**Kick-off: guide base for a ball screw linear actuator**

We sell short ball screw axes to machine builders, who bolt them into dispensing and assembly machines. We need the guide base: the fixed bed with its guided running parts. Screw, motor, end plates and carriage plate are added later. Plan for 300 a year, with parts and labour under 300 dollars a base.

**Duty**
- Payload 120 kg, level, with its centre up to 20 mm off the carriage centre, along or across the travel. Allow a factor of 1.5 for shock.
- Stroke 165 mm, plus at least 10 mm of overrun at each end.
- 20,000 hours at up to 200 mm/s.
- Under load, the carriage may sink at most 0.1 mm more at mid-stroke than at the ends.
- Without the screw, the carriage must push by hand with less than 20 N.
- Dry indoor air with fine metal dust. Regreasing must not need dismantling.

**Room**
- At most 350 mm long, 140 mm wide and 65 mm high to the carriage plate's underside.
- At most 3.2 kg.
- The screw's nut housing needs a clear passage 50 mm wide along the middle.

**What it meets**
- Host machine: a flat bed under the whole base. Eight M6 screws come up from below, in rows 15 and 45 mm each side of the centreline. Their places along the base differ from host to host.
- End plates: four M8 screws at each end, in the same rows, 15 mm above the bed and reaching 16 mm in. The plates cover the end faces and stay on in service.
- Limit switches: two on each side, each on two M4 screws 15 mm above the bed, adjustable along the length.
- Carriage plate: we drill it to suit the base, for M4 screws.

Layout, materials, processes and suppliers are open.

## Design

**What the load asks of the guides**

The payload weighs 120 x 9.81 = 1,177 N. It may sit 20 mm off centre, so the spread of the supports matters as much as their strength. The 50 mm passage for the screw's nut rules out a single guide on the centreline. I need one guide on each side.

Round shafts held only at their ends are the cheap option. A 16 mm steel shaft over 300 mm, with half the payload at mid-span, sags 589 x 300³ / (48 x 210,000 x 3,217) = 0.5 mm. The brief allows 0.1 mm. A 25 mm shaft sags only 0.08 mm, but its ball bushings are 40 mm across. The bed needs some 21 mm of height to hold the end plates' M8 screws, which leaves 4 mm of the 65 for housings and clearance. So I support the guide along its whole length and choose profile rails with recirculating ball blocks.

One block on each rail would carry the weight, but a load off centre along the travel would then be held within the length of one block's ball rows, about 36 mm. Two blocks on each rail, 2 mm apart, stand at 63.4 mm centres. Each of the four carries 294 N with the load centred. A 20 mm offset along the travel adds 1,177 x 20 / 63.4 / 2 = 186 N, which makes 480 N, or 720 N with shock. An offset across the 90 mm between the rails adds less, 131 N.

A size 15 block is rated at about 11 kN running and 17 kN at rest. Its life is 50 km x (11,000 / 720)³, some 178,000 km. The duty is 20,000 h at 0.2 m/s, or 14,400 km. Life does not settle the size; the seat does, as shown below.

**Length from the stroke, width from the nut**

A block is 61.4 mm long over its wiper lips, so a pair takes 63.4 + 61.4 = 124.8 mm. Add the stroke and two overruns of 10 mm, and the rail must be at least 309.8 mm. I order 313 mm. That gives 188 mm of travel, or 11.6 mm of overrun at each end. The bed is 316 mm long. The rail sits flush at the near end and 3 mm short at the far end, which leaves room for the cutting tolerance.

The host's screw rows are 30 mm apart, so I look at a slotted bed in 30 mm cells. Three cells, 90 mm wide, put the outer slots 60 mm apart. With blocks 34 mm wide, only 26 mm is left for the nut. Five cells make 150 mm, which is too wide. Four cells put the rails 90 mm apart and leave 56 mm between the blocks. The blocks overhang the 120 mm bed by 2 mm a side, so the base is 124 mm wide. Its height is 30 mm of bed and 28 mm of rail and block, 58 mm in all.

**Plate or extrusion**

A solid aluminium plate of 120 x 30 x 316 mm weighs 3.1 kg, nearly the whole allowance before any guide is fitted. A 12 mm plate is light enough, but the end plates' screws are centred 15 mm up, above its top. Either plate would also need long T-slots milled for the host screws and the switches.

An extruded section has those slots already, so I take 6063-T6 in the 30-series pattern. It has four slots above, four below and one in each side. The four cores are 6.8 mm bores, which is the tapping size for M8. After sawing, the ends need only a countersink and a thread 20 mm deep. The section is about 1,120 mm², so the piece weighs 0.96 kg. It is anodised.

**Clamping a hard rail to a soft slot**

Each rail straddles the 8 mm mouth of an outer top slot. Five M4 x 16 screws of class 12.9, at 60 mm pitch, pull on sliding nuts under the lips. After the slot's 0.4 mm radius and the rail's 0.4 mm chamfer, a 15 mm rail bears on 2.7 mm of each lip. A 12 mm rail with the same chamfer would have only 1.2 mm, so 15 mm it is.

At 3 N m a screw pulls about 3 / (0.2 x 0.004) = 3,750 N. Rail and nut squeeze the lips between them at 3,750 / (2 x 2.7 x 16) = 43 MPa. The screw tip ends 6.3 mm below the seat, in a slot 9 mm deep. The head lies 1.3 mm below the rail's top, so the blocks pass over it. Left open, each hole would be a pit for metal dust under the wipers, so all ten get press-in caps, flush with the rail's top. Retightening a screw then costs its cap.

On the rail's inner side, the wall between slot and cavity is 1.75 mm thick. Half of 720 N, acting at the lip's inner edge, has a lever of 4.7 mm to that wall. Over the 39.4 mm of the block's body this gives 85 MPa in bending and 5 MPa direct, even if the top skin gives no help. On the outer side the load runs down a 1.8 mm web with a lever of 4.5 mm, which sees less. The alloy yields at about 170 MPa. Above that web, though, the corner hole leaves only 1.15 mm beside the slot. Taken alone, this wall would see some 190 MPa. How much the metal round the hole takes off it has to be worked out before release; if too little, the hole must shrink.

I considered milling shoulders to locate the rails. That adds a machining set-up to every base, against a tight cost aim. Instead the 4.5 mm rail holes leave 0.25 mm of adjustment all round, and the fitter sets the rails with a dial gauge. The price is that friction alone holds them sideways, so a hard crash can shift one. What side load the rails must withstand is still to be asked of the buyer.

**What we buy**

Rails and blocks come from a guide factory. Straightening hardened rail, grinding raceways and grading balls for 600 rails and 1,200 blocks a year would not pay for the equipment. I specify the light preload, Z0. It suits an extruded seat and keeps the drag low, which I estimate at 2 to 4 N a block. The rails still have to be parallel within 0.025 mm.

End wipers and bottom seals are there to keep the metal dust out. Each end cap has an M4 grease port, closed by a plug that comes out for greasing. The ports between two neighbouring blocks are hard to reach once the carriage plate is on, but the outer port of each block is free when the carriage is run away from that end.

The end plates close the slots, so the nuts go in first: eight M6 below for the host and eight M4 in the sides for the switches. The two inner top slots hold only the nuts of the end stops. The base has no wiring of its own, and switch leads can run along the side.

Until the end plates are on, the rail ends are open, and a block could run off if the base is tipped. So each rail has a stop at both ends: 26 mm of 8 mm square aluminium bar, held by an M4 screw and a sliding nut in the inner top slot. It meets the wiper's face beside the lip. Between the stops the carriage has 168 mm, enough to run the whole stroke. The stops leave the end faces free, so the end plates go on first. Then the bars lift out, and their nuts stay in the slots.

**Putting it together**

1. Saw, deburr, countersink, tap and anodise the bed, then check the rail seats for flatness.
2. Start five nuts on their screws under each rail and slide the rail in from the end. True and tighten the first, then set the second parallel to it.
3. Push the blocks straight from their arbors on to the rails. They are never opened. Follow each with its end stop.
4. Run a setting plate on all four blocks from stop to stop, and reset the second rail at any tight spot.
5. Take the setting plate off, run the blocks aside and press the ten caps in flush.
6. Load the side and bottom nuts.

To change a block later, the carriage plate and one end plate come off.

**Check against the brief**

- Payload: met by the blocks, of which the worst sees 720 N against 17 kN. Not shown for the bed: its inner walls see about 90 MPa against 170, but the wall at the corner holes is still open.
- Stroke and overrun: met, 165 mm plus 11.6 mm at each end.
- Life: the blocks meet it by calculation, 178,000 km against 14,400. Fatigue of the bed's thin walls over some 87 million strokes is to be calculated, corner holes included, and then tested. Running at 200 mm/s with the drive is to be tested too.
- Sinking at mid-stroke: to be tested. The host bed supports the full length, so there is no free span, but the flatness of the seats matters.
- Push force: to be tested. The estimate is 8 to 16 N for four blocks.
- Dust: wipers, seals and caps on the rails' screw holes fitted, to be tested. Regreasing: met through the outer ports.
- Size: met, 316 x 124 x 58 mm.
- Mass: met, an estimated 2.9 kg with the end stops on: bed 0.96, rails 0.91, blocks 0.72, fasteners 0.28 and stops 0.02.
- Nut passage: met, 56 mm wide. It is only 28 mm high under the carriage plate, so a taller nut housing needs a relief in that plate.
- Host, end plate and switch fixings: met. Nuts slide in slots 15 and 45 mm off the centreline for the host and 15 mm up for the switches, and the M8 threads are 20 mm deep for screws that reach 16 mm.
- Carriage plate: met. Each block has four M4 threads, 5 mm deep, on a 26 mm square.
- Cost: not costed. Bought guides, a sawn extrusion and unmilled seats serve it, but suppliers' prices and fitting time must be added up against the 300 dollars.

Besides the corner holes, one weak spot remains. The rail runs 55 mm past its last screw at the far end, against 18 mm at the near end. The seat carries that under a downward load, but I would not hang a payload from this base without looking at it again. Guide makers allow half a pitch past the last screw, 30 mm here, so the far end needs one more screw. A full pitch on, it would miss the rail, so its hole must be ordered off the pitch, say 18 mm from the end. That the end stops hold with the base stood on end is to be tested.

design.py (build123d, millimetres) builds the pieces and their assembly, and ends with product, the parts list, where each made piece names the folder of its shop programs. Its other words: bodies: what moves as one, the first standing still; joins: how the copies of a body hold; joints: a tree, each at 0 in the pose drawn; stops: copies that meet at the end of a range; order: each copy with the way it comes from, and how far; show: about six seconds of the product at work; part_of: the larger machine; carries: the load of its use; yearly: how many are made in a year; spec: the ratings, loads, sizes and flows of such a product; tools: tool points with their payload.

FILE: design.py
"""Guide base of the ball screw linear actuator: an extrusion, two profile rails and four ball blocks.

The actuator's builder saws, taps and anodises the extrusion, and aligns the guides on it. Rails and blocks are catalogue
units from a guide factory: they are drawn from outside, to their catalogue sizes.

Each piece is drawn with X along the rails, Y across them and Z up. Rail and block pieces have z = 0 on the
rail's seat. In the product the rails run along +y.
"""

import math

from build123d import *


# Extrusion, 30 series with 8 mm slots
LENGTH, WIDTH, HEIGHT = 316, 120, 30
CELL = 30
CORES = [(k - 1.5) * CELL for k in range(4)]
OUTER_R, DIE_R = 2, 0.4
SLOT_MOUTH, SLOT_WIDTH, SLOT_FLOOR = 8, 16.5, 9.4
SLOT_DEPTH, SLOT_LIP = 9, 2.2
SKIN, CAVITY_NECK = 2, 10
CORNER_HOLE, CORNER_INSET = 4.2, 3.5
CORE_BORE, CORE_THREAD, CORE_SINK = 6.8, 8, 9.5
CORE_THREAD_DEPTH = 20  # for the end plates' M8 screws

# Rail HGR15R, bought cut to length: cold drawn, its flanks induction hardened, straightened, and form ground in one pass
RAIL_Y = CORES[-1]
RAIL_L, RAIL_W, RAIL_H = 313, 15, 15
RAIL_TOP, RAIL_WAIST, RAIL_FOOT = 9.8, 9.6, 3.7
WAIST_R = 1.5
HEAD_Z = 11.75  # the level midway between the upper and the lower balls
RAIL_CHAMFER = 0.4  # on the foot, and all round each end as a lead-in for wipers and balls
RAIL_HOLE, RAIL_CBORE, RAIL_CBORE_DEPTH = 4.5, 7.5, 5.3  # for ISO 4762 M4
RAIL_FIRST_HOLE, RAIL_PITCH = 18, 60
RAIL_HOLES = [RAIL_FIRST_HOLE + k * RAIL_PITCH for k in range(5)]
RAIL_CAP_T = 1.3  # press-in cap over each rail screw, drawn down to the screw's head
MOUTH = 0.2  # chamfer on the mouths of holes

# Block HGH15CA, bought filled, greased and sealed, on a plastic arbor. Its raceways are ground through and crowned, and its
# balls are graded to preload class Z0, the light one for an extruded seat. It bears 11 kN running and 17 kN at rest, and
# carries 0.3 kN of the payload
BODY_L, BODY_W, BODY_TOP, BODY_BOTTOM = 39.4, 34, 28, 4.3
TOP_CHAMFER, END_CHAMFER, BOTTOM_CHAMFER = 0.8, 0.5, 1.2
TOP_GROOVE_Y, TOP_GROOVE_W, TOP_GROOVE_DEPTH = 5.8, 6, 0.6
DATUM_H, DATUM_RELIEF = 6, 0.3
MOUNT_SQUARE, MOUNT_THREAD, MOUNT_DRILL = 26, 4, 3.3
MOUNT_THREAD_DEPTH, MOUNT_DRILL_DEPTH, DRILL_POINT = 5, 7, 118
CHANNEL_GAP = 0.5  # to the rail

# The block's four loaded ball rows, as they stand out of its channel; their turns and return bores lie inside the unit
BALL_D, CONTACT_ANGLE = 3, 45
RACE_R = 0.52 * BALL_D
ROW_Y, ROW_RISE = 7, 2.85
ROW_BALLS = 13
ROWS = [(side, level) for side in (1, -1) for level in (1, -1)]

# The block's end caps
CAP_T, CAP_W, CAP_TOP, CAP_CHAMFER = 8, 33, 24, 1
SCREW_Y, SCREW_THREAD = 12.2, 2
SCREW_L, SCREW_THREAD_DEPTH, SCREW_CLEAR = 12, 4.5, 2.2
PORT_Z, PORT_THREAD = 20.2, 4
PORT_BOSS_D, PORT_BOSS_H, PLUG_L = 5.2, 0.5, 5  # the plug's head seals on the boss, and its tip stays clear of the grease ways
SIDE_PORT_X, SIDE_PORT_Z, SIDE_PORT_D, SIDE_PORT_DEPTH = 4.4, 21, 3.3, 2.5
LABEL_Z, LABEL_W, LABEL_H, LABEL_DEPTH = 12.7, 3, 9, 0.3

# The block's wipers
WIPER_T, LIP_L, WIPER_EDGE = 1.5, 1.5, 0.4
LIP_ROOT, LIP_TIP = 1.6, 0.4  # how far the lip's outside stands off the rail
LIP_SQUEEZE = 0.15  # all lips are drawn free, and the rail presses their edges back by this
WIPER_PORT, WIPER_RECESS_W, WIPER_RECESS_DEPTH = 5.9, 7, 0.5
WIPER_CBORE, WIPER_CBORE_DEPTH = 4.5, 1
BLOCK_L = BODY_L + 2 * (CAP_T + WIPER_T + LIP_L)

# The block's bottom seals, from wiper to wiper in a rebate under body and caps
SEAL_L = BODY_L + 2 * CAP_T
REBATE_Y, REBATE_Z = 11, 6
SEAL_ROOT_Y, SEAL_LIP_Z, SEAL_LIP_T = 8.5, 5, 0.4

# Sliding T-nuts for the 8 mm slot of the 30 series
NUT_L, NUT_W, NUT_T, NUT_CHAMFER = 16, 16, 4.6, 3.4
NUT_BOSS_W, NUT_BOSS_H, NUT_BOSS_R = 7.4, 1.6, 1.4
SIDE_NUTS = (25, 53.5, 253, 301)
SIDE_NUT_SETBACK = 2  # loose nuts lie back from the lips
BOTTOM_NUTS = (45, LENGTH - 45)

# End stops of square bar, one at each end of each rail, on nuts in the inner top slots. They come off once the end plates are on
STOP_W, STOP_L, STOP_HOLE = 8, 26, 6  # the hole's place is taken from the bar's inner end
STOP_INSET = 9  # from the bed's end to the screw, so that the nut stays inside the slot

# The blocks: name, the side of its rail, and its centre along the rail
BLOCKS = [("right front", 1, 116.5), ("right rear", 1, 230.5), ("left front", -1, 104), ("left rear", -1, 195.5)]
PAYLOAD_KG = 120

LOW = (Align.CENTER, Align.MIN)
UPRIGHT = (Align.CENTER, Align.CENTER, Align.MIN)
HANGING = (Align.CENTER, Align.CENTER, Align.MAX)


def both_sides(half):
    """A closed outline from its half on +Y."""
    return [*half, *((-y, z) for y, z in reversed(half))]


def ball_centre(side, level):
    return side * ROW_Y, HEAD_Z + level * ROW_RISE


def race_centre(side, level):
    """The rail's raceway is a little wider than the ball, so its centre lies past the ball's, on the line of contact."""
    y, z = ball_centre(side, level)
    shift, angle = RACE_R - BALL_D / 2, math.radians(CONTACT_ANGLE)
    return y + side * shift * math.cos(angle), z + level * shift * math.sin(angle)


def tapped_hole(thread, thread_depth, drill, drill_depth):
    """A blind hole below z = 0, with the drill's point."""
    point = drill / 2 / math.tan(math.radians(DRILL_POINT / 2))
    with BuildPart() as hole:
        with BuildSketch(Plane.XZ):
            Polygon((0, 0), (0, -drill_depth - point), (drill / 2, -drill_depth), (drill / 2, -thread_depth),
                    (thread / 2, -thread_depth), (thread / 2, -MOUTH), (thread / 2 + MOUTH, 0), align=None)
        revolve(axis=Axis.Z)
    return hole.part


# ---------------------------------------------------------------- the fixed link

def outer_corner(vertex):
    return math.isclose(abs(vertex.X), WIDTH / 2) and math.isclose(abs(vertex.Y - HEIGHT / 2), HEIGHT / 2)


def extrusion_section():
    flare = (SLOT_WIDTH - SLOT_FLOOR) / 2
    slot = both_sides([(SLOT_FLOOR / 2, -SLOT_DEPTH), (SLOT_WIDTH / 2, flare - SLOT_DEPTH), (SLOT_WIDTH / 2, -SLOT_LIP),
                       (SLOT_MOUTH / 2, -SLOT_LIP), (SLOT_MOUTH / 2, 0)])
    belly = (CELL - (HEIGHT - 2 * SLOT_DEPTH)) / 2
    quarter = [(belly, SLOT_FLOOR / 2), (CAVITY_NECK / 2, SLOT_FLOOR / 2 + belly - CAVITY_NECK / 2), (CAVITY_NECK / 2, HEIGHT / 2 - SKIN)]
    cavity = both_sides([*((y, -z) for y, z in reversed(quarter)), *quarter])
    with BuildSketch() as section:
        Rectangle(WIDTH, HEIGHT, align=LOW)
        with Locations(*(Location((y, HEIGHT), 0) for y in CORES), *(Location((y, 0), 180) for y in CORES),
                       Location((WIDTH / 2, HEIGHT / 2), -90), Location((-WIDTH / 2, HEIGHT / 2), 90)):
            Polygon(*slot, align=None, mode=Mode.SUBTRACT)
        with Locations(*((y + CELL / 2, HEIGHT / 2) for y in CORES[:-1])):
            Polygon(*cavity, align=None, mode=Mode.SUBTRACT)
        fillet([v for v in section.vertices() if not outer_corner(v)], DIE_R)
        fillet([v for v in section.vertices() if outer_corner(v)], OUTER_R)
        with Locations(*((y, HEIGHT / 2) for y in CORES)):
            Circle(CORE_BORE / 2, mode=Mode.SUBTRACT)
        with Locations((0, HEIGHT / 2)), GridLocations(WIDTH - 2 * CORNER_INSET, HEIGHT - 2 * CORNER_INSET, 2, 2):
            Circle(CORNER_HOLE / 2, mode=Mode.SUBTRACT)
    return section.sketch


def make_extrusion():
    with BuildPart() as extrusion:
        extrude(Plane.YZ * extrusion_section(), LENGTH)
        with Locations(*(Plane((x, y, HEIGHT / 2), z_dir=(way, 0, 0)) for x, way in ((0, -1), (LENGTH, 1)) for y in CORES)):
            CounterSinkHole(CORE_THREAD / 2, CORE_SINK / 2, CORE_THREAD_DEPTH, 90)
    return extrusion.part


def rail_half():
    """The corners of the rail's section on +Y, from the seat up. All slopes are at 45 degrees."""
    flank_top = RAIL_H - (RAIL_W - RAIL_TOP) / 2
    flank_bottom = 2 * HEAD_Z - flank_top
    neck = (RAIL_W - RAIL_WAIST) / 2
    return [(RAIL_W / 2, 0), (RAIL_W / 2, RAIL_FOOT), (RAIL_WAIST / 2, RAIL_FOOT + neck), (RAIL_WAIST / 2, flank_bottom - neck),
            (RAIL_W / 2, flank_bottom), (RAIL_W / 2, flank_top), (RAIL_TOP / 2, RAIL_H)]


def rail_section(gap=0.0, plain=False):
    """The rail's section, grown by gap: the block's channel and its wipers follow it. A plain one has no blends and no raceways."""
    with BuildSketch() as section:
        Polygon(*both_sides(rail_half()), align=None)
        if gap:
            offset(amount=gap, kind=Kind.INTERSECTION)
        if not plain:
            fillet([v for v in section.vertices() if math.isclose(abs(v.X), RAIL_WAIST / 2 + gap)], WAIST_R - gap)
            with Locations(*(race_centre(*row) for row in ROWS)):
                Circle(RACE_R - gap, mode=Mode.SUBTRACT)
    return section.sketch


def make_rail():
    with BuildPart() as rail:
        extrude(Plane.YZ * rail_section(), RAIL_L)
        chamfer(rail.edges().filter_by(Axis.X).group_by(Axis.Z)[0], RAIL_CHAMFER)
        ends = rail.faces().filter_by(Axis.X)
        chamfer(ends[0].edges() + ends[1].edges(), RAIL_CHAMFER)
        with Locations(*((x, 0, RAIL_H) for x in RAIL_HOLES)):
            CounterBoreHole(RAIL_HOLE / 2, RAIL_CBORE / 2, RAIL_CBORE_DEPTH)
            Cone(RAIL_CBORE / 2, RAIL_CBORE / 2 + MOUTH, MOUTH, align=HANGING, mode=Mode.SUBTRACT)
    return rail.part


def make_rail_cap():
    """z = 0 is flush with the rail's top."""
    with BuildPart() as cap:
        Cylinder(RAIL_CBORE / 2, RAIL_CAP_T, align=HANGING)
    return cap.part


def make_end_stop():
    """z = 0 lies on the bed, the screw stands at the origin, and +Y points to the rail. The bar ends short of the wiper's lip
    and below the cap screws, so that a block meets it with the flat of its wiper."""
    with BuildPart() as stop:
        with Locations((0, STOP_L / 2 - STOP_HOLE, 0)):
            Box(STOP_W, STOP_L, STOP_W, align=UPRIGHT)
        with Locations((0, 0, STOP_W)):
            Hole(RAIL_HOLE / 2)
    return stop.part


# ---------------------------------------------------------------- the parts of a bought block that show

def channel_section():
    """The rail's way through body and caps, with the rebates for the bottom seals."""
    rail = rail_section(CHANNEL_GAP, plain=True)
    with BuildSketch() as section:
        add(rail)
        Rectangle(2 * REBATE_Y, REBATE_Z, align=LOW)
    return section.sketch


def make_block_body():
    channel = channel_section()
    hole_m4 = tapped_hole(MOUNT_THREAD, MOUNT_THREAD_DEPTH, MOUNT_DRILL, MOUNT_DRILL_DEPTH)
    side, relieved, datum = BODY_W / 2, DATUM_RELIEF - BODY_W / 2, BODY_TOP - DATUM_H
    with BuildPart() as body:
        # The datum strip stands on -Y
        with BuildSketch(Plane.YZ) as outline:
            Polygon((relieved, BODY_BOTTOM), (side, BODY_BOTTOM), (side, BODY_TOP), (-side, BODY_TOP), (-side, datum), (relieved, datum), align=None)
            chamfer(outline.vertices().group_by(Axis.Y)[0], BOTTOM_CHAMFER)
            chamfer(outline.vertices().group_by(Axis.Y)[-1], TOP_CHAMFER)
        extrude(amount=BODY_L / 2, both=True)
        # The ends are chamfered along the top and down both sides
        chamfer(body.edges().filter_by(Axis.Y).group_by(Axis.Z)[-1], END_CHAMFER)
        with BuildSketch() as plan:
            Rectangle(BODY_L, BODY_W)
            chamfer(plan.vertices(), END_CHAMFER)
        extrude(amount=BODY_TOP, mode=Mode.INTERSECT)
        # Two grooves between the ground lands, and the rail's channel
        with BuildSketch(Plane.YZ):
            with Locations((TOP_GROOVE_Y, BODY_TOP), (-TOP_GROOVE_Y, BODY_TOP)):
                Trapezoid(TOP_GROOVE_W, TOP_GROOVE_DEPTH, 45, rotation=180, align=LOW)
            add(channel)
        extrude(amount=BODY_L / 2, both=True, mode=Mode.SUBTRACT)
        with Locations(*((0, *ball_centre(*row)) for row in ROWS)), GridLocations(BODY_L / ROW_BALLS, 0, ROW_BALLS, 1):
            Sphere(BALL_D / 2)
        # The carriage plate's face: 4 x M4 on a 26 mm square
        with Locations((0, 0, BODY_TOP)), GridLocations(MOUNT_SQUARE, MOUNT_SQUARE, 2, 2):
            add(hole_m4, mode=Mode.SUBTRACT)
        with Locations(*(Plane((way * BODY_L / 2, y, HEAD_Z), z_dir=(way, 0, 0)) for way in (1, -1) for y in (SCREW_Y, -SCREW_Y))):
            Hole(SCREW_THREAD / 2, SCREW_THREAD_DEPTH)
    return body.part


def cap_outline():
    with BuildSketch() as outline:
        with Locations((0, BODY_BOTTOM)):
            Rectangle(CAP_W, CAP_TOP - BODY_BOTTOM, align=LOW)
        chamfer(outline.vertices(), CAP_CHAMFER)
    return outline.sketch


def make_end_cap():
    """x = 0 lies on the body, +X points away from it."""
    outline, channel = cap_outline(), channel_section()
    with BuildPart() as cap:
        with BuildSketch(Plane.YZ):
            add(outline)
            add(channel, mode=Mode.SUBTRACT)
        extrude(amount=CAP_T)
        with Locations(Plane.YZ.offset(CAP_T)):
            with Locations((SCREW_Y, HEAD_Z), (-SCREW_Y, HEAD_Z)):
                Hole(SCREW_CLEAR / 2)
            # Grease port, M4, for a plug or a nipple
            with Locations((0, PORT_Z)):
                Cylinder(PORT_BOSS_D / 2, PORT_BOSS_H, align=UPRIGHT)
                Hole(PORT_THREAD / 2)
        # On each flank the sunk field for the size mark, and a side port, which comes shut
        for side in (1, -1):
            with Locations(Plane((SIDE_PORT_X, side * CAP_W / 2, 0), x_dir=(-side, 0, 0), z_dir=(0, side, 0))):
                with Locations((0, SIDE_PORT_Z)):
                    Hole(SIDE_PORT_D / 2, SIDE_PORT_DEPTH)
                with Locations((0, LABEL_Z)):
                    Box(LABEL_W, LABEL_H, LABEL_DEPTH, align=HANGING, mode=Mode.SUBTRACT)
    return cap.part


def make_bottom_seal():
    """A rubber strip whose lip rides on the slope of the rail's foot, below the lower balls; the rebate leaves it room to lift."""
    edge = RAIL_W / 2 + RAIL_FOOT - SEAL_LIP_Z - LIP_SQUEEZE * math.sqrt(2)
    top = SEAL_LIP_Z + SEAL_LIP_T
    with BuildPart() as seal:
        with BuildSketch(Plane.YZ):
            Polygon((edge, top), (edge, SEAL_LIP_Z), (SEAL_ROOT_Y, BODY_BOTTOM), (REBATE_Y, BODY_BOTTOM), (REBATE_Y, REBATE_Z),
                    (SEAL_ROOT_Y, REBATE_Z), (SEAL_ROOT_Y, top), align=None)
        extrude(amount=SEAL_L / 2, both=True)
    return seal.part


def make_wiper():
    """Nitrile rubber, bonded to a steel back that takes the screws; x = 0 lies on the cap."""
    face, tip = Plane.YZ.offset(WIPER_T), Plane.YZ.offset(WIPER_T + LIP_L)
    with BuildPart() as wiper:
        extrude(Plane.YZ * cap_outline(), WIPER_T)
        chamfer(wiper.edges().group_by(Axis.X)[-1], WIPER_EDGE)
        loft([face * rail_section(LIP_ROOT, plain=True), tip * rail_section(LIP_TIP, plain=True)], ruled=True)
        split(bisect_by=Plane.XY.offset(BODY_BOTTOM), keep=Keep.TOP)
        # The rail's opening: clear of it at the back, on it at the lip's edge
        loft([Plane.YZ * rail_section(CHANNEL_GAP), tip * rail_section(-LIP_SQUEEZE)], ruled=True, mode=Mode.SUBTRACT)
        with BuildSketch(face):
            with Locations((0, PORT_Z + WIPER_RECESS_W / 2)):
                SlotCenterToCenter(WIPER_RECESS_W, WIPER_RECESS_W, rotation=90)
        extrude(amount=-WIPER_RECESS_DEPTH, mode=Mode.SUBTRACT)
        with Locations(face):
            with Locations((0, PORT_Z)):
                Hole(WIPER_PORT / 2)
            with Locations((SCREW_Y, HEAD_Z), (-SCREW_Y, HEAD_Z)):
                CounterBoreHole(SCREW_CLEAR / 2, WIPER_CBORE / 2, WIPER_CBORE_DEPTH)
    return wiper.part


# ---------------------------------------------------------------- nuts and screws

def make_slot_nut(d):
    """z = 0 is the shoulder that bears on the slot's lips."""
    with BuildPart() as nut:
        with BuildSketch(Plane.YZ) as section:
            Rectangle(NUT_W, NUT_T, align=(Align.CENTER, Align.MAX))
            chamfer(section.vertices().group_by(Axis.Y)[0], NUT_CHAMFER)
            Rectangle(NUT_BOSS_W, NUT_BOSS_H, align=LOW)
            fillet(section.vertices().group_by(Axis.Y)[-1], NUT_BOSS_R)
        extrude(amount=NUT_L / 2, both=True)
        with Locations((0, 0, NUT_BOSS_H)):
            CounterSinkHole(d / 2, d / 2 + MOUTH, counter_sink_angle=90)
    return nut.part


def make_rail_screw():
    """ISO 4762 M4 x 16."""
    with BuildPart() as screw:
        Cylinder(3.5, 4, align=UPRIGHT)
        Cylinder(2, 16, align=HANGING)
        chamfer(screw.edges().group_by(Axis.Z)[-1] + screw.edges().group_by(Axis.Z)[0], 0.4)
        with BuildSketch(Plane.XY.offset(4)):
            RegularPolygon(1.5, 6, major_radius=False)
        extrude(amount=-2.2, mode=Mode.SUBTRACT)
    return screw.part


def make_cap_screw():
    """ISO 7045 M2 x 12; it comes fitted to the block."""
    with BuildPart() as screw:
        Cylinder(2, 1.6, align=UPRIGHT)
        fillet(screw.edges().group_by(Axis.Z)[-1], 0.9)
        Cylinder(SCREW_THREAD / 2, SCREW_L, align=HANGING)
        chamfer(screw.edges().group_by(Axis.Z)[0], 0.24)
        with Locations((0, 0, 1.6)), PolarLocations(0, 2, angular_range=180):
            Box(2, 0.5, 0.95, align=HANGING, mode=Mode.SUBTRACT)
    return screw.part


def make_grease_plug():
    """DIN 920 M4 x 5: a slotted screw with a small pan head; it comes fitted to the block."""
    with BuildPart() as plug:
        Cylinder(5.5 / 2, 2.4, align=UPRIGHT)
        fillet(plug.edges().group_by(Axis.Z)[-1], 0.8)
        Cylinder(PORT_THREAD / 2, PLUG_L, align=HANGING)
        chamfer(plug.edges().group_by(Axis.Z)[0], 0.48)
        with Locations((0, 0, 2.4)):
            Box(0.6, 5.5, 1.2, align=HANGING, mode=Mode.SUBTRACT)
    return plug.part


# ---------------------------------------------------------------- places

BASE = Rot(0, 0, 90)
RAILS = [BASE * Pos(0, -side * RAIL_Y, HEIGHT) for side in (1, -1)]
CARRIAGES = [Pos(side * RAIL_Y, y, HEIGHT) * Rot(0, 0, side * 90) for _, side, y in BLOCKS]  # datum strips outward
HALVES = [place * Rot(0, 0, turn) for place in CARRIAGES for turn in (0, 180)]
ENDS = [place * Pos(BODY_L / 2, 0, 0) for place in HALVES]
OUTWARD = Rot(0, 90, 0)
STOPS = [Pos(side * CORES[2], y, HEIGHT) * Rot(0, 0, -side * 90) for side in (1, -1) for y in (STOP_INSET, LENGTH - STOP_INSET)]  # in the order of BLOCKS

if __name__ == "__main__":
    extrusion, rail, body, cap, seal, wiper = make_extrusion(), make_rail(), make_block_body(), make_end_cap(), make_bottom_seal(), make_wiper()
    nut_m4, nut_m6, rail_screw, cap_screw, plug = make_slot_nut(4), make_slot_nut(6), make_rail_screw(), make_cap_screw(), make_grease_plug()
    rail_cap, end_stop = make_rail_cap(), make_end_stop()
    side_nut_y, side_nut_z = WIDTH / 2 - SLOT_LIP - SIDE_NUT_SETBACK, (HEIGHT - SLOT_WIDTH + NUT_W) / 2
    assembly = Compound(children=[
        BASE * extrusion,  # Extrusion-1
        *[place * rail for place in RAILS],  # Rail
        *[place * Pos(x, 0, RAIL_H - RAIL_CBORE_DEPTH) * rail_screw for place in RAILS for x in RAIL_HOLES],  # Rail screw
        *[place * Pos(x, 0, -SLOT_LIP) * nut_m4 for place in RAILS for x in RAIL_HOLES],  # Rail nut
        *[place * Pos(x, 0, RAIL_H) * rail_cap for place in RAILS for x in RAIL_HOLES],  # Rail cap
        *[place * end_stop for place in STOPS],  # End stop
        *[place * Pos(0, 0, STOP_W) * rail_screw for place in STOPS],  # Stop screw
        *[place * Pos(0, 0, -SLOT_LIP) * nut_m4 for place in STOPS],  # Stop nut
        *[BASE * Pos(x, -side * side_nut_y, side_nut_z) * Rot(side * 90, 0, 0) * nut_m4 for side in (1, -1) for x in SIDE_NUTS],  # Side nut
        *[BASE * Pos(x, y, SLOT_LIP) * Rot(180, 0, 0) * nut_m6 for x in BOTTOM_NUTS for y in CORES],  # Bottom nut
        *[place * body for place in CARRIAGES],  # Block body
        *[place * cap for place in ENDS],  # End cap
        *[place * seal for place in HALVES],  # Bottom seal
        *[place * Pos(CAP_T, 0, 0) * wiper for place in ENDS],  # Wiper
        *[place * Pos(CAP_T + WIPER_T - WIPER_CBORE_DEPTH, y, HEAD_Z) * OUTWARD * cap_screw for place in ENDS for y in (SCREW_Y, -SCREW_Y)],  # Cap screw
        *[place * Pos(CAP_T + PORT_BOSS_H, 0, PORT_Z) * OUTWARD * plug for place in ENDS],  # Grease plug
    ])


# ---------------------------------------------------------------- the product

PER_BLOCK = {"Block body": 1, "End cap": 2, "Bottom seal": 2, "Wiper": 2, "Cap screw": 4, "Grease plug": 2}
RAIL_GRAMS_A_MM = 1.45
COARSE_PITCH = {2: 0.4, 4: 0.7, 6: 1}
NEAR_END = STOP_INSET + STOP_W / 2 + BLOCK_L / 2 - LIP_L  # a block's centre, with its wiper against the end stop
FAR_END = LENGTH - NEAR_END


def named(piece, first, last):
    return [f"{piece}-{n}" for n in range(first, last + 1)]


def of_block(k, piece):
    return named(piece, k * PER_BLOCK[piece] + 1, (k + 1) * PER_BLOCK[piece])


def whole_block(k):
    return [copy for piece in PER_BLOCK for copy in of_block(k, piece)]


def block_slide(k):
    """One way a block runs up to its neighbour, once that stands at its end stop; the other way it runs up to its own end stop.
    The finished axis, with the stops off, has the rail's whole length for its stroke of 165."""
    name, side, y = BLOCKS[k]
    other, _, other_y = BLOCKS[k ^ 1]
    front = y < other_y
    low, high = (NEAR_END, FAR_END - BLOCK_L) if front else (NEAR_END + BLOCK_L, FAR_END)
    return {"name": name, "type": "slide", "on": "base", "moves": f"{name} block", "at": [side * RAIL_Y, y, HEIGHT + HEAD_Z], "axis": [0, 1, 0],
            "range": [round(low - y, 1), round(high - y, 1)], "after": {other: round((FAR_END if front else NEAR_END) - other_y, 1)},
            "holds_by": [of_block(k, "Wiper")[0], f"Rail-{k // 2 + 1}"]}


def block_stops(k):
    """Two blocks on one rail meet with the lips of their wipers; the outer wiper's face meets the end stop."""
    slide, side, rear = block_slide(k), BLOCKS[k][1], k % 2
    facing = (side < 0) != bool(rear)
    return [{"joint": slide["name"], "at": slide["range"][1 - rear], "between": [of_block(k, "Wiper")[facing], of_block(k ^ 1, "Wiper")[not facing]]},
            {"joint": slide["name"], "at": slide["range"][rear], "between": [of_block(k, "Wiper")[not facing], f"End stop-{k + 1}"]}]


def rail_steps(k):
    """A rail slides into its slot with its nuts started on their screws, which are tightened to 3 N m once it has been trued:
    the first by a dial gauge, the second parallel to it within 0.025."""
    first, last = k * len(RAIL_HOLES) + 1, (k + 1) * len(RAIL_HOLES)
    return [{"group": f"rail {k + 1}", "steps": [{"put": [f"Rail-{k + 1}"]}, {"put": named("Rail screw", first, last), "from": [0, 0, 1], "travel": 30},
                                                {"put": named("Rail nut", first, last), "from": [0, 0, -1], "travel": 15}]},
            {"put": [f"@rail {k + 1}"], "from": [0, -1, 0], "travel": LENGTH}]


def block_step(k):
    """A block is pushed from its arbor straight on to the nearer end of its rail, and is never opened."""
    y, rear = BLOCKS[k][2], k % 2
    return {"put": whole_block(k), "from": [0, 1 if rear else -1, 0], "travel": (LENGTH - y if rear else y) + BLOCK_L}


def stop_steps(k):
    """Behind each block its end stop slides in from the same end, with its nut started on its screw."""
    n = k + 1
    return [{"group": f"stop {n}", "steps": [{"put": [f"End stop-{n}"]}, {"put": [f"Stop screw-{n}"], "from": [0, 0, 1], "travel": 30},
                                            {"put": [f"Stop nut-{n}"], "from": [0, 0, -1], "travel": 15}]},
            {"put": [f"@stop {n}"], "from": [0, 1 if k % 2 else -1, 0], "travel": 30}]


def carriage_at(centre):
    """All four blocks in two pairs, as they stand under the carriage plate."""
    return {name: round(centre + (BLOCK_L / 2 + 1) * (1 if k % 2 else -1) - y, 1) for k, (name, _, y) in enumerate(BLOCKS)}


def listed_thread(d, start, end, male=False):
    return {"male": male, "d": d, "pitch": COARSE_PITCH[d], "from": start, "to": end}


def slot_nut(d):
    return {"bought": f"sliding T-nut, 30 series, slot 8, M{d}", "finish": "zinc steel", "material": "steel", "grams": 8,
            "threads": [listed_thread(d, [0, 0, NUT_BOSS_H], [0, 0, -NUT_T])]}


def block_part(material, finish, grams, *threads):
    """The parts of one block add up to its catalogue mass of 180 g; the body's share takes in the balls and what guides them."""
    return {"bought": "HGH15CA linear guide ball block, preload Z0, class C, with end and bottom seals",
            "material": material, "finish": finish, "grams": grams, "threads": list(threads)}


def body_threads():
    corners = [(a * MOUNT_SQUARE / 2, b * MOUNT_SQUARE / 2) for a in (1, -1) for b in (1, -1)]
    return [*(listed_thread(MOUNT_THREAD, [x, y, BODY_TOP], [x, y, BODY_TOP - MOUNT_THREAD_DEPTH]) for x, y in corners),
            *(listed_thread(SCREW_THREAD, [way * BODY_L / 2, y, HEAD_Z], [way * (BODY_L / 2 - SCREW_THREAD_DEPTH), y, HEAD_Z])
              for way in (1, -1) for y in (SCREW_Y, -SCREW_Y))]


product = {
    "name": "Ball screw linear actuator: guide base",
    "yearly": 300,
    "part_of": "ball screw linear actuator",
    "pieces": {
        "Extrusion": {"folder": "extrusion", "material": "aluminium 6063-T6", "finish": "anodised aluminium"},
        "Rail": {"bought": f"HGR15R linear guide rail, hardened and ground, class C, {RAIL_L} long", "material": "steel", "finish": "steel",
                 "grams": round(RAIL_GRAMS_A_MM * RAIL_L)},
        "Block body": block_part("steel", "blackened steel", 163, *body_threads()),  # its ground faces are bright
        "End cap": block_part("acetal (POM)", "#3aa574 plastic", 4, listed_thread(PORT_THREAD, [CAP_T + PORT_BOSS_H, 0, PORT_Z], [0, 0, PORT_Z])),
        "Bottom seal": block_part("rubber NBR", "black rubber", 0.5),
        "Wiper": block_part("rubber NBR", "black rubber", 2),
        "Cap screw": block_part("steel", "blackened steel", 0.5, listed_thread(SCREW_THREAD, [0, 0, 0], [0, 0, -SCREW_L], male=True)),
        "Grease plug": block_part("steel", "blackened steel", 1, listed_thread(PORT_THREAD, [0, 0, 0], [0, 0, -PLUG_L], male=True)),
        "Rail screw": {"bought": "ISO4762 M4x16", "finish": "blackened steel"},
        "Rail nut": slot_nut(4),
        "Rail cap": {"bought": "press-in screw hole cap for HGR15R rail", "material": "acetal (POM)", "finish": "black plastic", "grams": 0.1},
        "End stop": {"bought": f"aluminium square bar {STOP_W} x {STOP_W}, sawn {STOP_L} long and drilled {RAIL_HOLE}",
                     "material": "aluminium 6063-T6", "finish": "anodised aluminium", "grams": 4},
        "Stop screw": {"bought": "ISO4762 M4x16", "finish": "blackened steel"},
        "Stop nut": slot_nut(4),
        "Side nut": slot_nut(4),
        "Bottom nut": slot_nut(6),
    },
    "bodies": {"base": ["Extrusion-1"], **{f"{name} block": whole_block(k) for k, (name, _, _) in enumerate(BLOCKS)}},
    # A cap is pressed into its hole, over its screw's head
    "joins": [*([nut, "Extrusion-1", "rests"] for nut in named("Side nut", 1, 8) + named("Bottom nut", 1, 8)),
              *([f"Rail cap-{n}", f"Rail screw-{n}", "rests"] for n in range(1, len(RAILS) * len(RAIL_HOLES) + 1))],
    # The base is a bare axis: no motor, cable, board or sensor is fitted, and each block is moved by hand
    "joints": [block_slide(k) for k in range(len(BLOCKS))],
    "stops": [stop for k in range(len(BLOCKS)) for stop in block_stops(k)],
    "tools": [{"on": f"Block body-{k + 1}", "at": [side * RAIL_Y, y, HEIGHT + BODY_TOP], "payload_kg": PAYLOAD_KG / len(BLOCKS)} for k, (_, side, y) in enumerate(BLOCKS)],
    "carries": [{"on": named("Block body", 1, len(BLOCKS)), "newtons": round(PAYLOAD_KG * 9.81)}],
    "order": [
        {"put": ["Extrusion-1"]},
        *rail_steps(0), *rail_steps(1),
        # The fitter presses the caps in after the last truing, with the blocks run aside. They are listed before the blocks,
        # which as drawn stand over some of them
        {"put": named("Rail cap", 1, len(RAILS) * len(RAIL_HOLES)), "from": [0, 0, 1], "travel": 30},
        *(step for k in range(len(BLOCKS)) for step in (block_step(k), *stop_steps(k))),
        {"put": named("Side nut", 1, 8), "from": [0, -1, 0], "travel": LENGTH},
        {"put": named("Bottom nut", 1, 8), "from": [0, -1, 0], "travel": LENGTH},
    ],
    "show": [{"move": carriage_at(RAIL_L / 2), "seconds": 1}, {"move": carriage_at(FAR_END - BLOCK_L / 2 - 2), "seconds": 1},
             {"move": carriage_at(NEAR_END + BLOCK_L / 2 + 2), "seconds": 1.5}, {"move": carriage_at(FAR_END - BLOCK_L / 2 - 2), "seconds": 1.5},
             {"move": {name: 0 for name, _, _ in BLOCKS}, "seconds": 1}],
    "spec": {"size": [2 * RAIL_Y + BODY_W, LENGTH, HEIGHT + BODY_TOP],
             "grams": 2870,
             "mates": [["Extrusion-1", "M8"], *([copy, "M4"] for copy in named("Block body", 1, len(BLOCKS)))]},
}
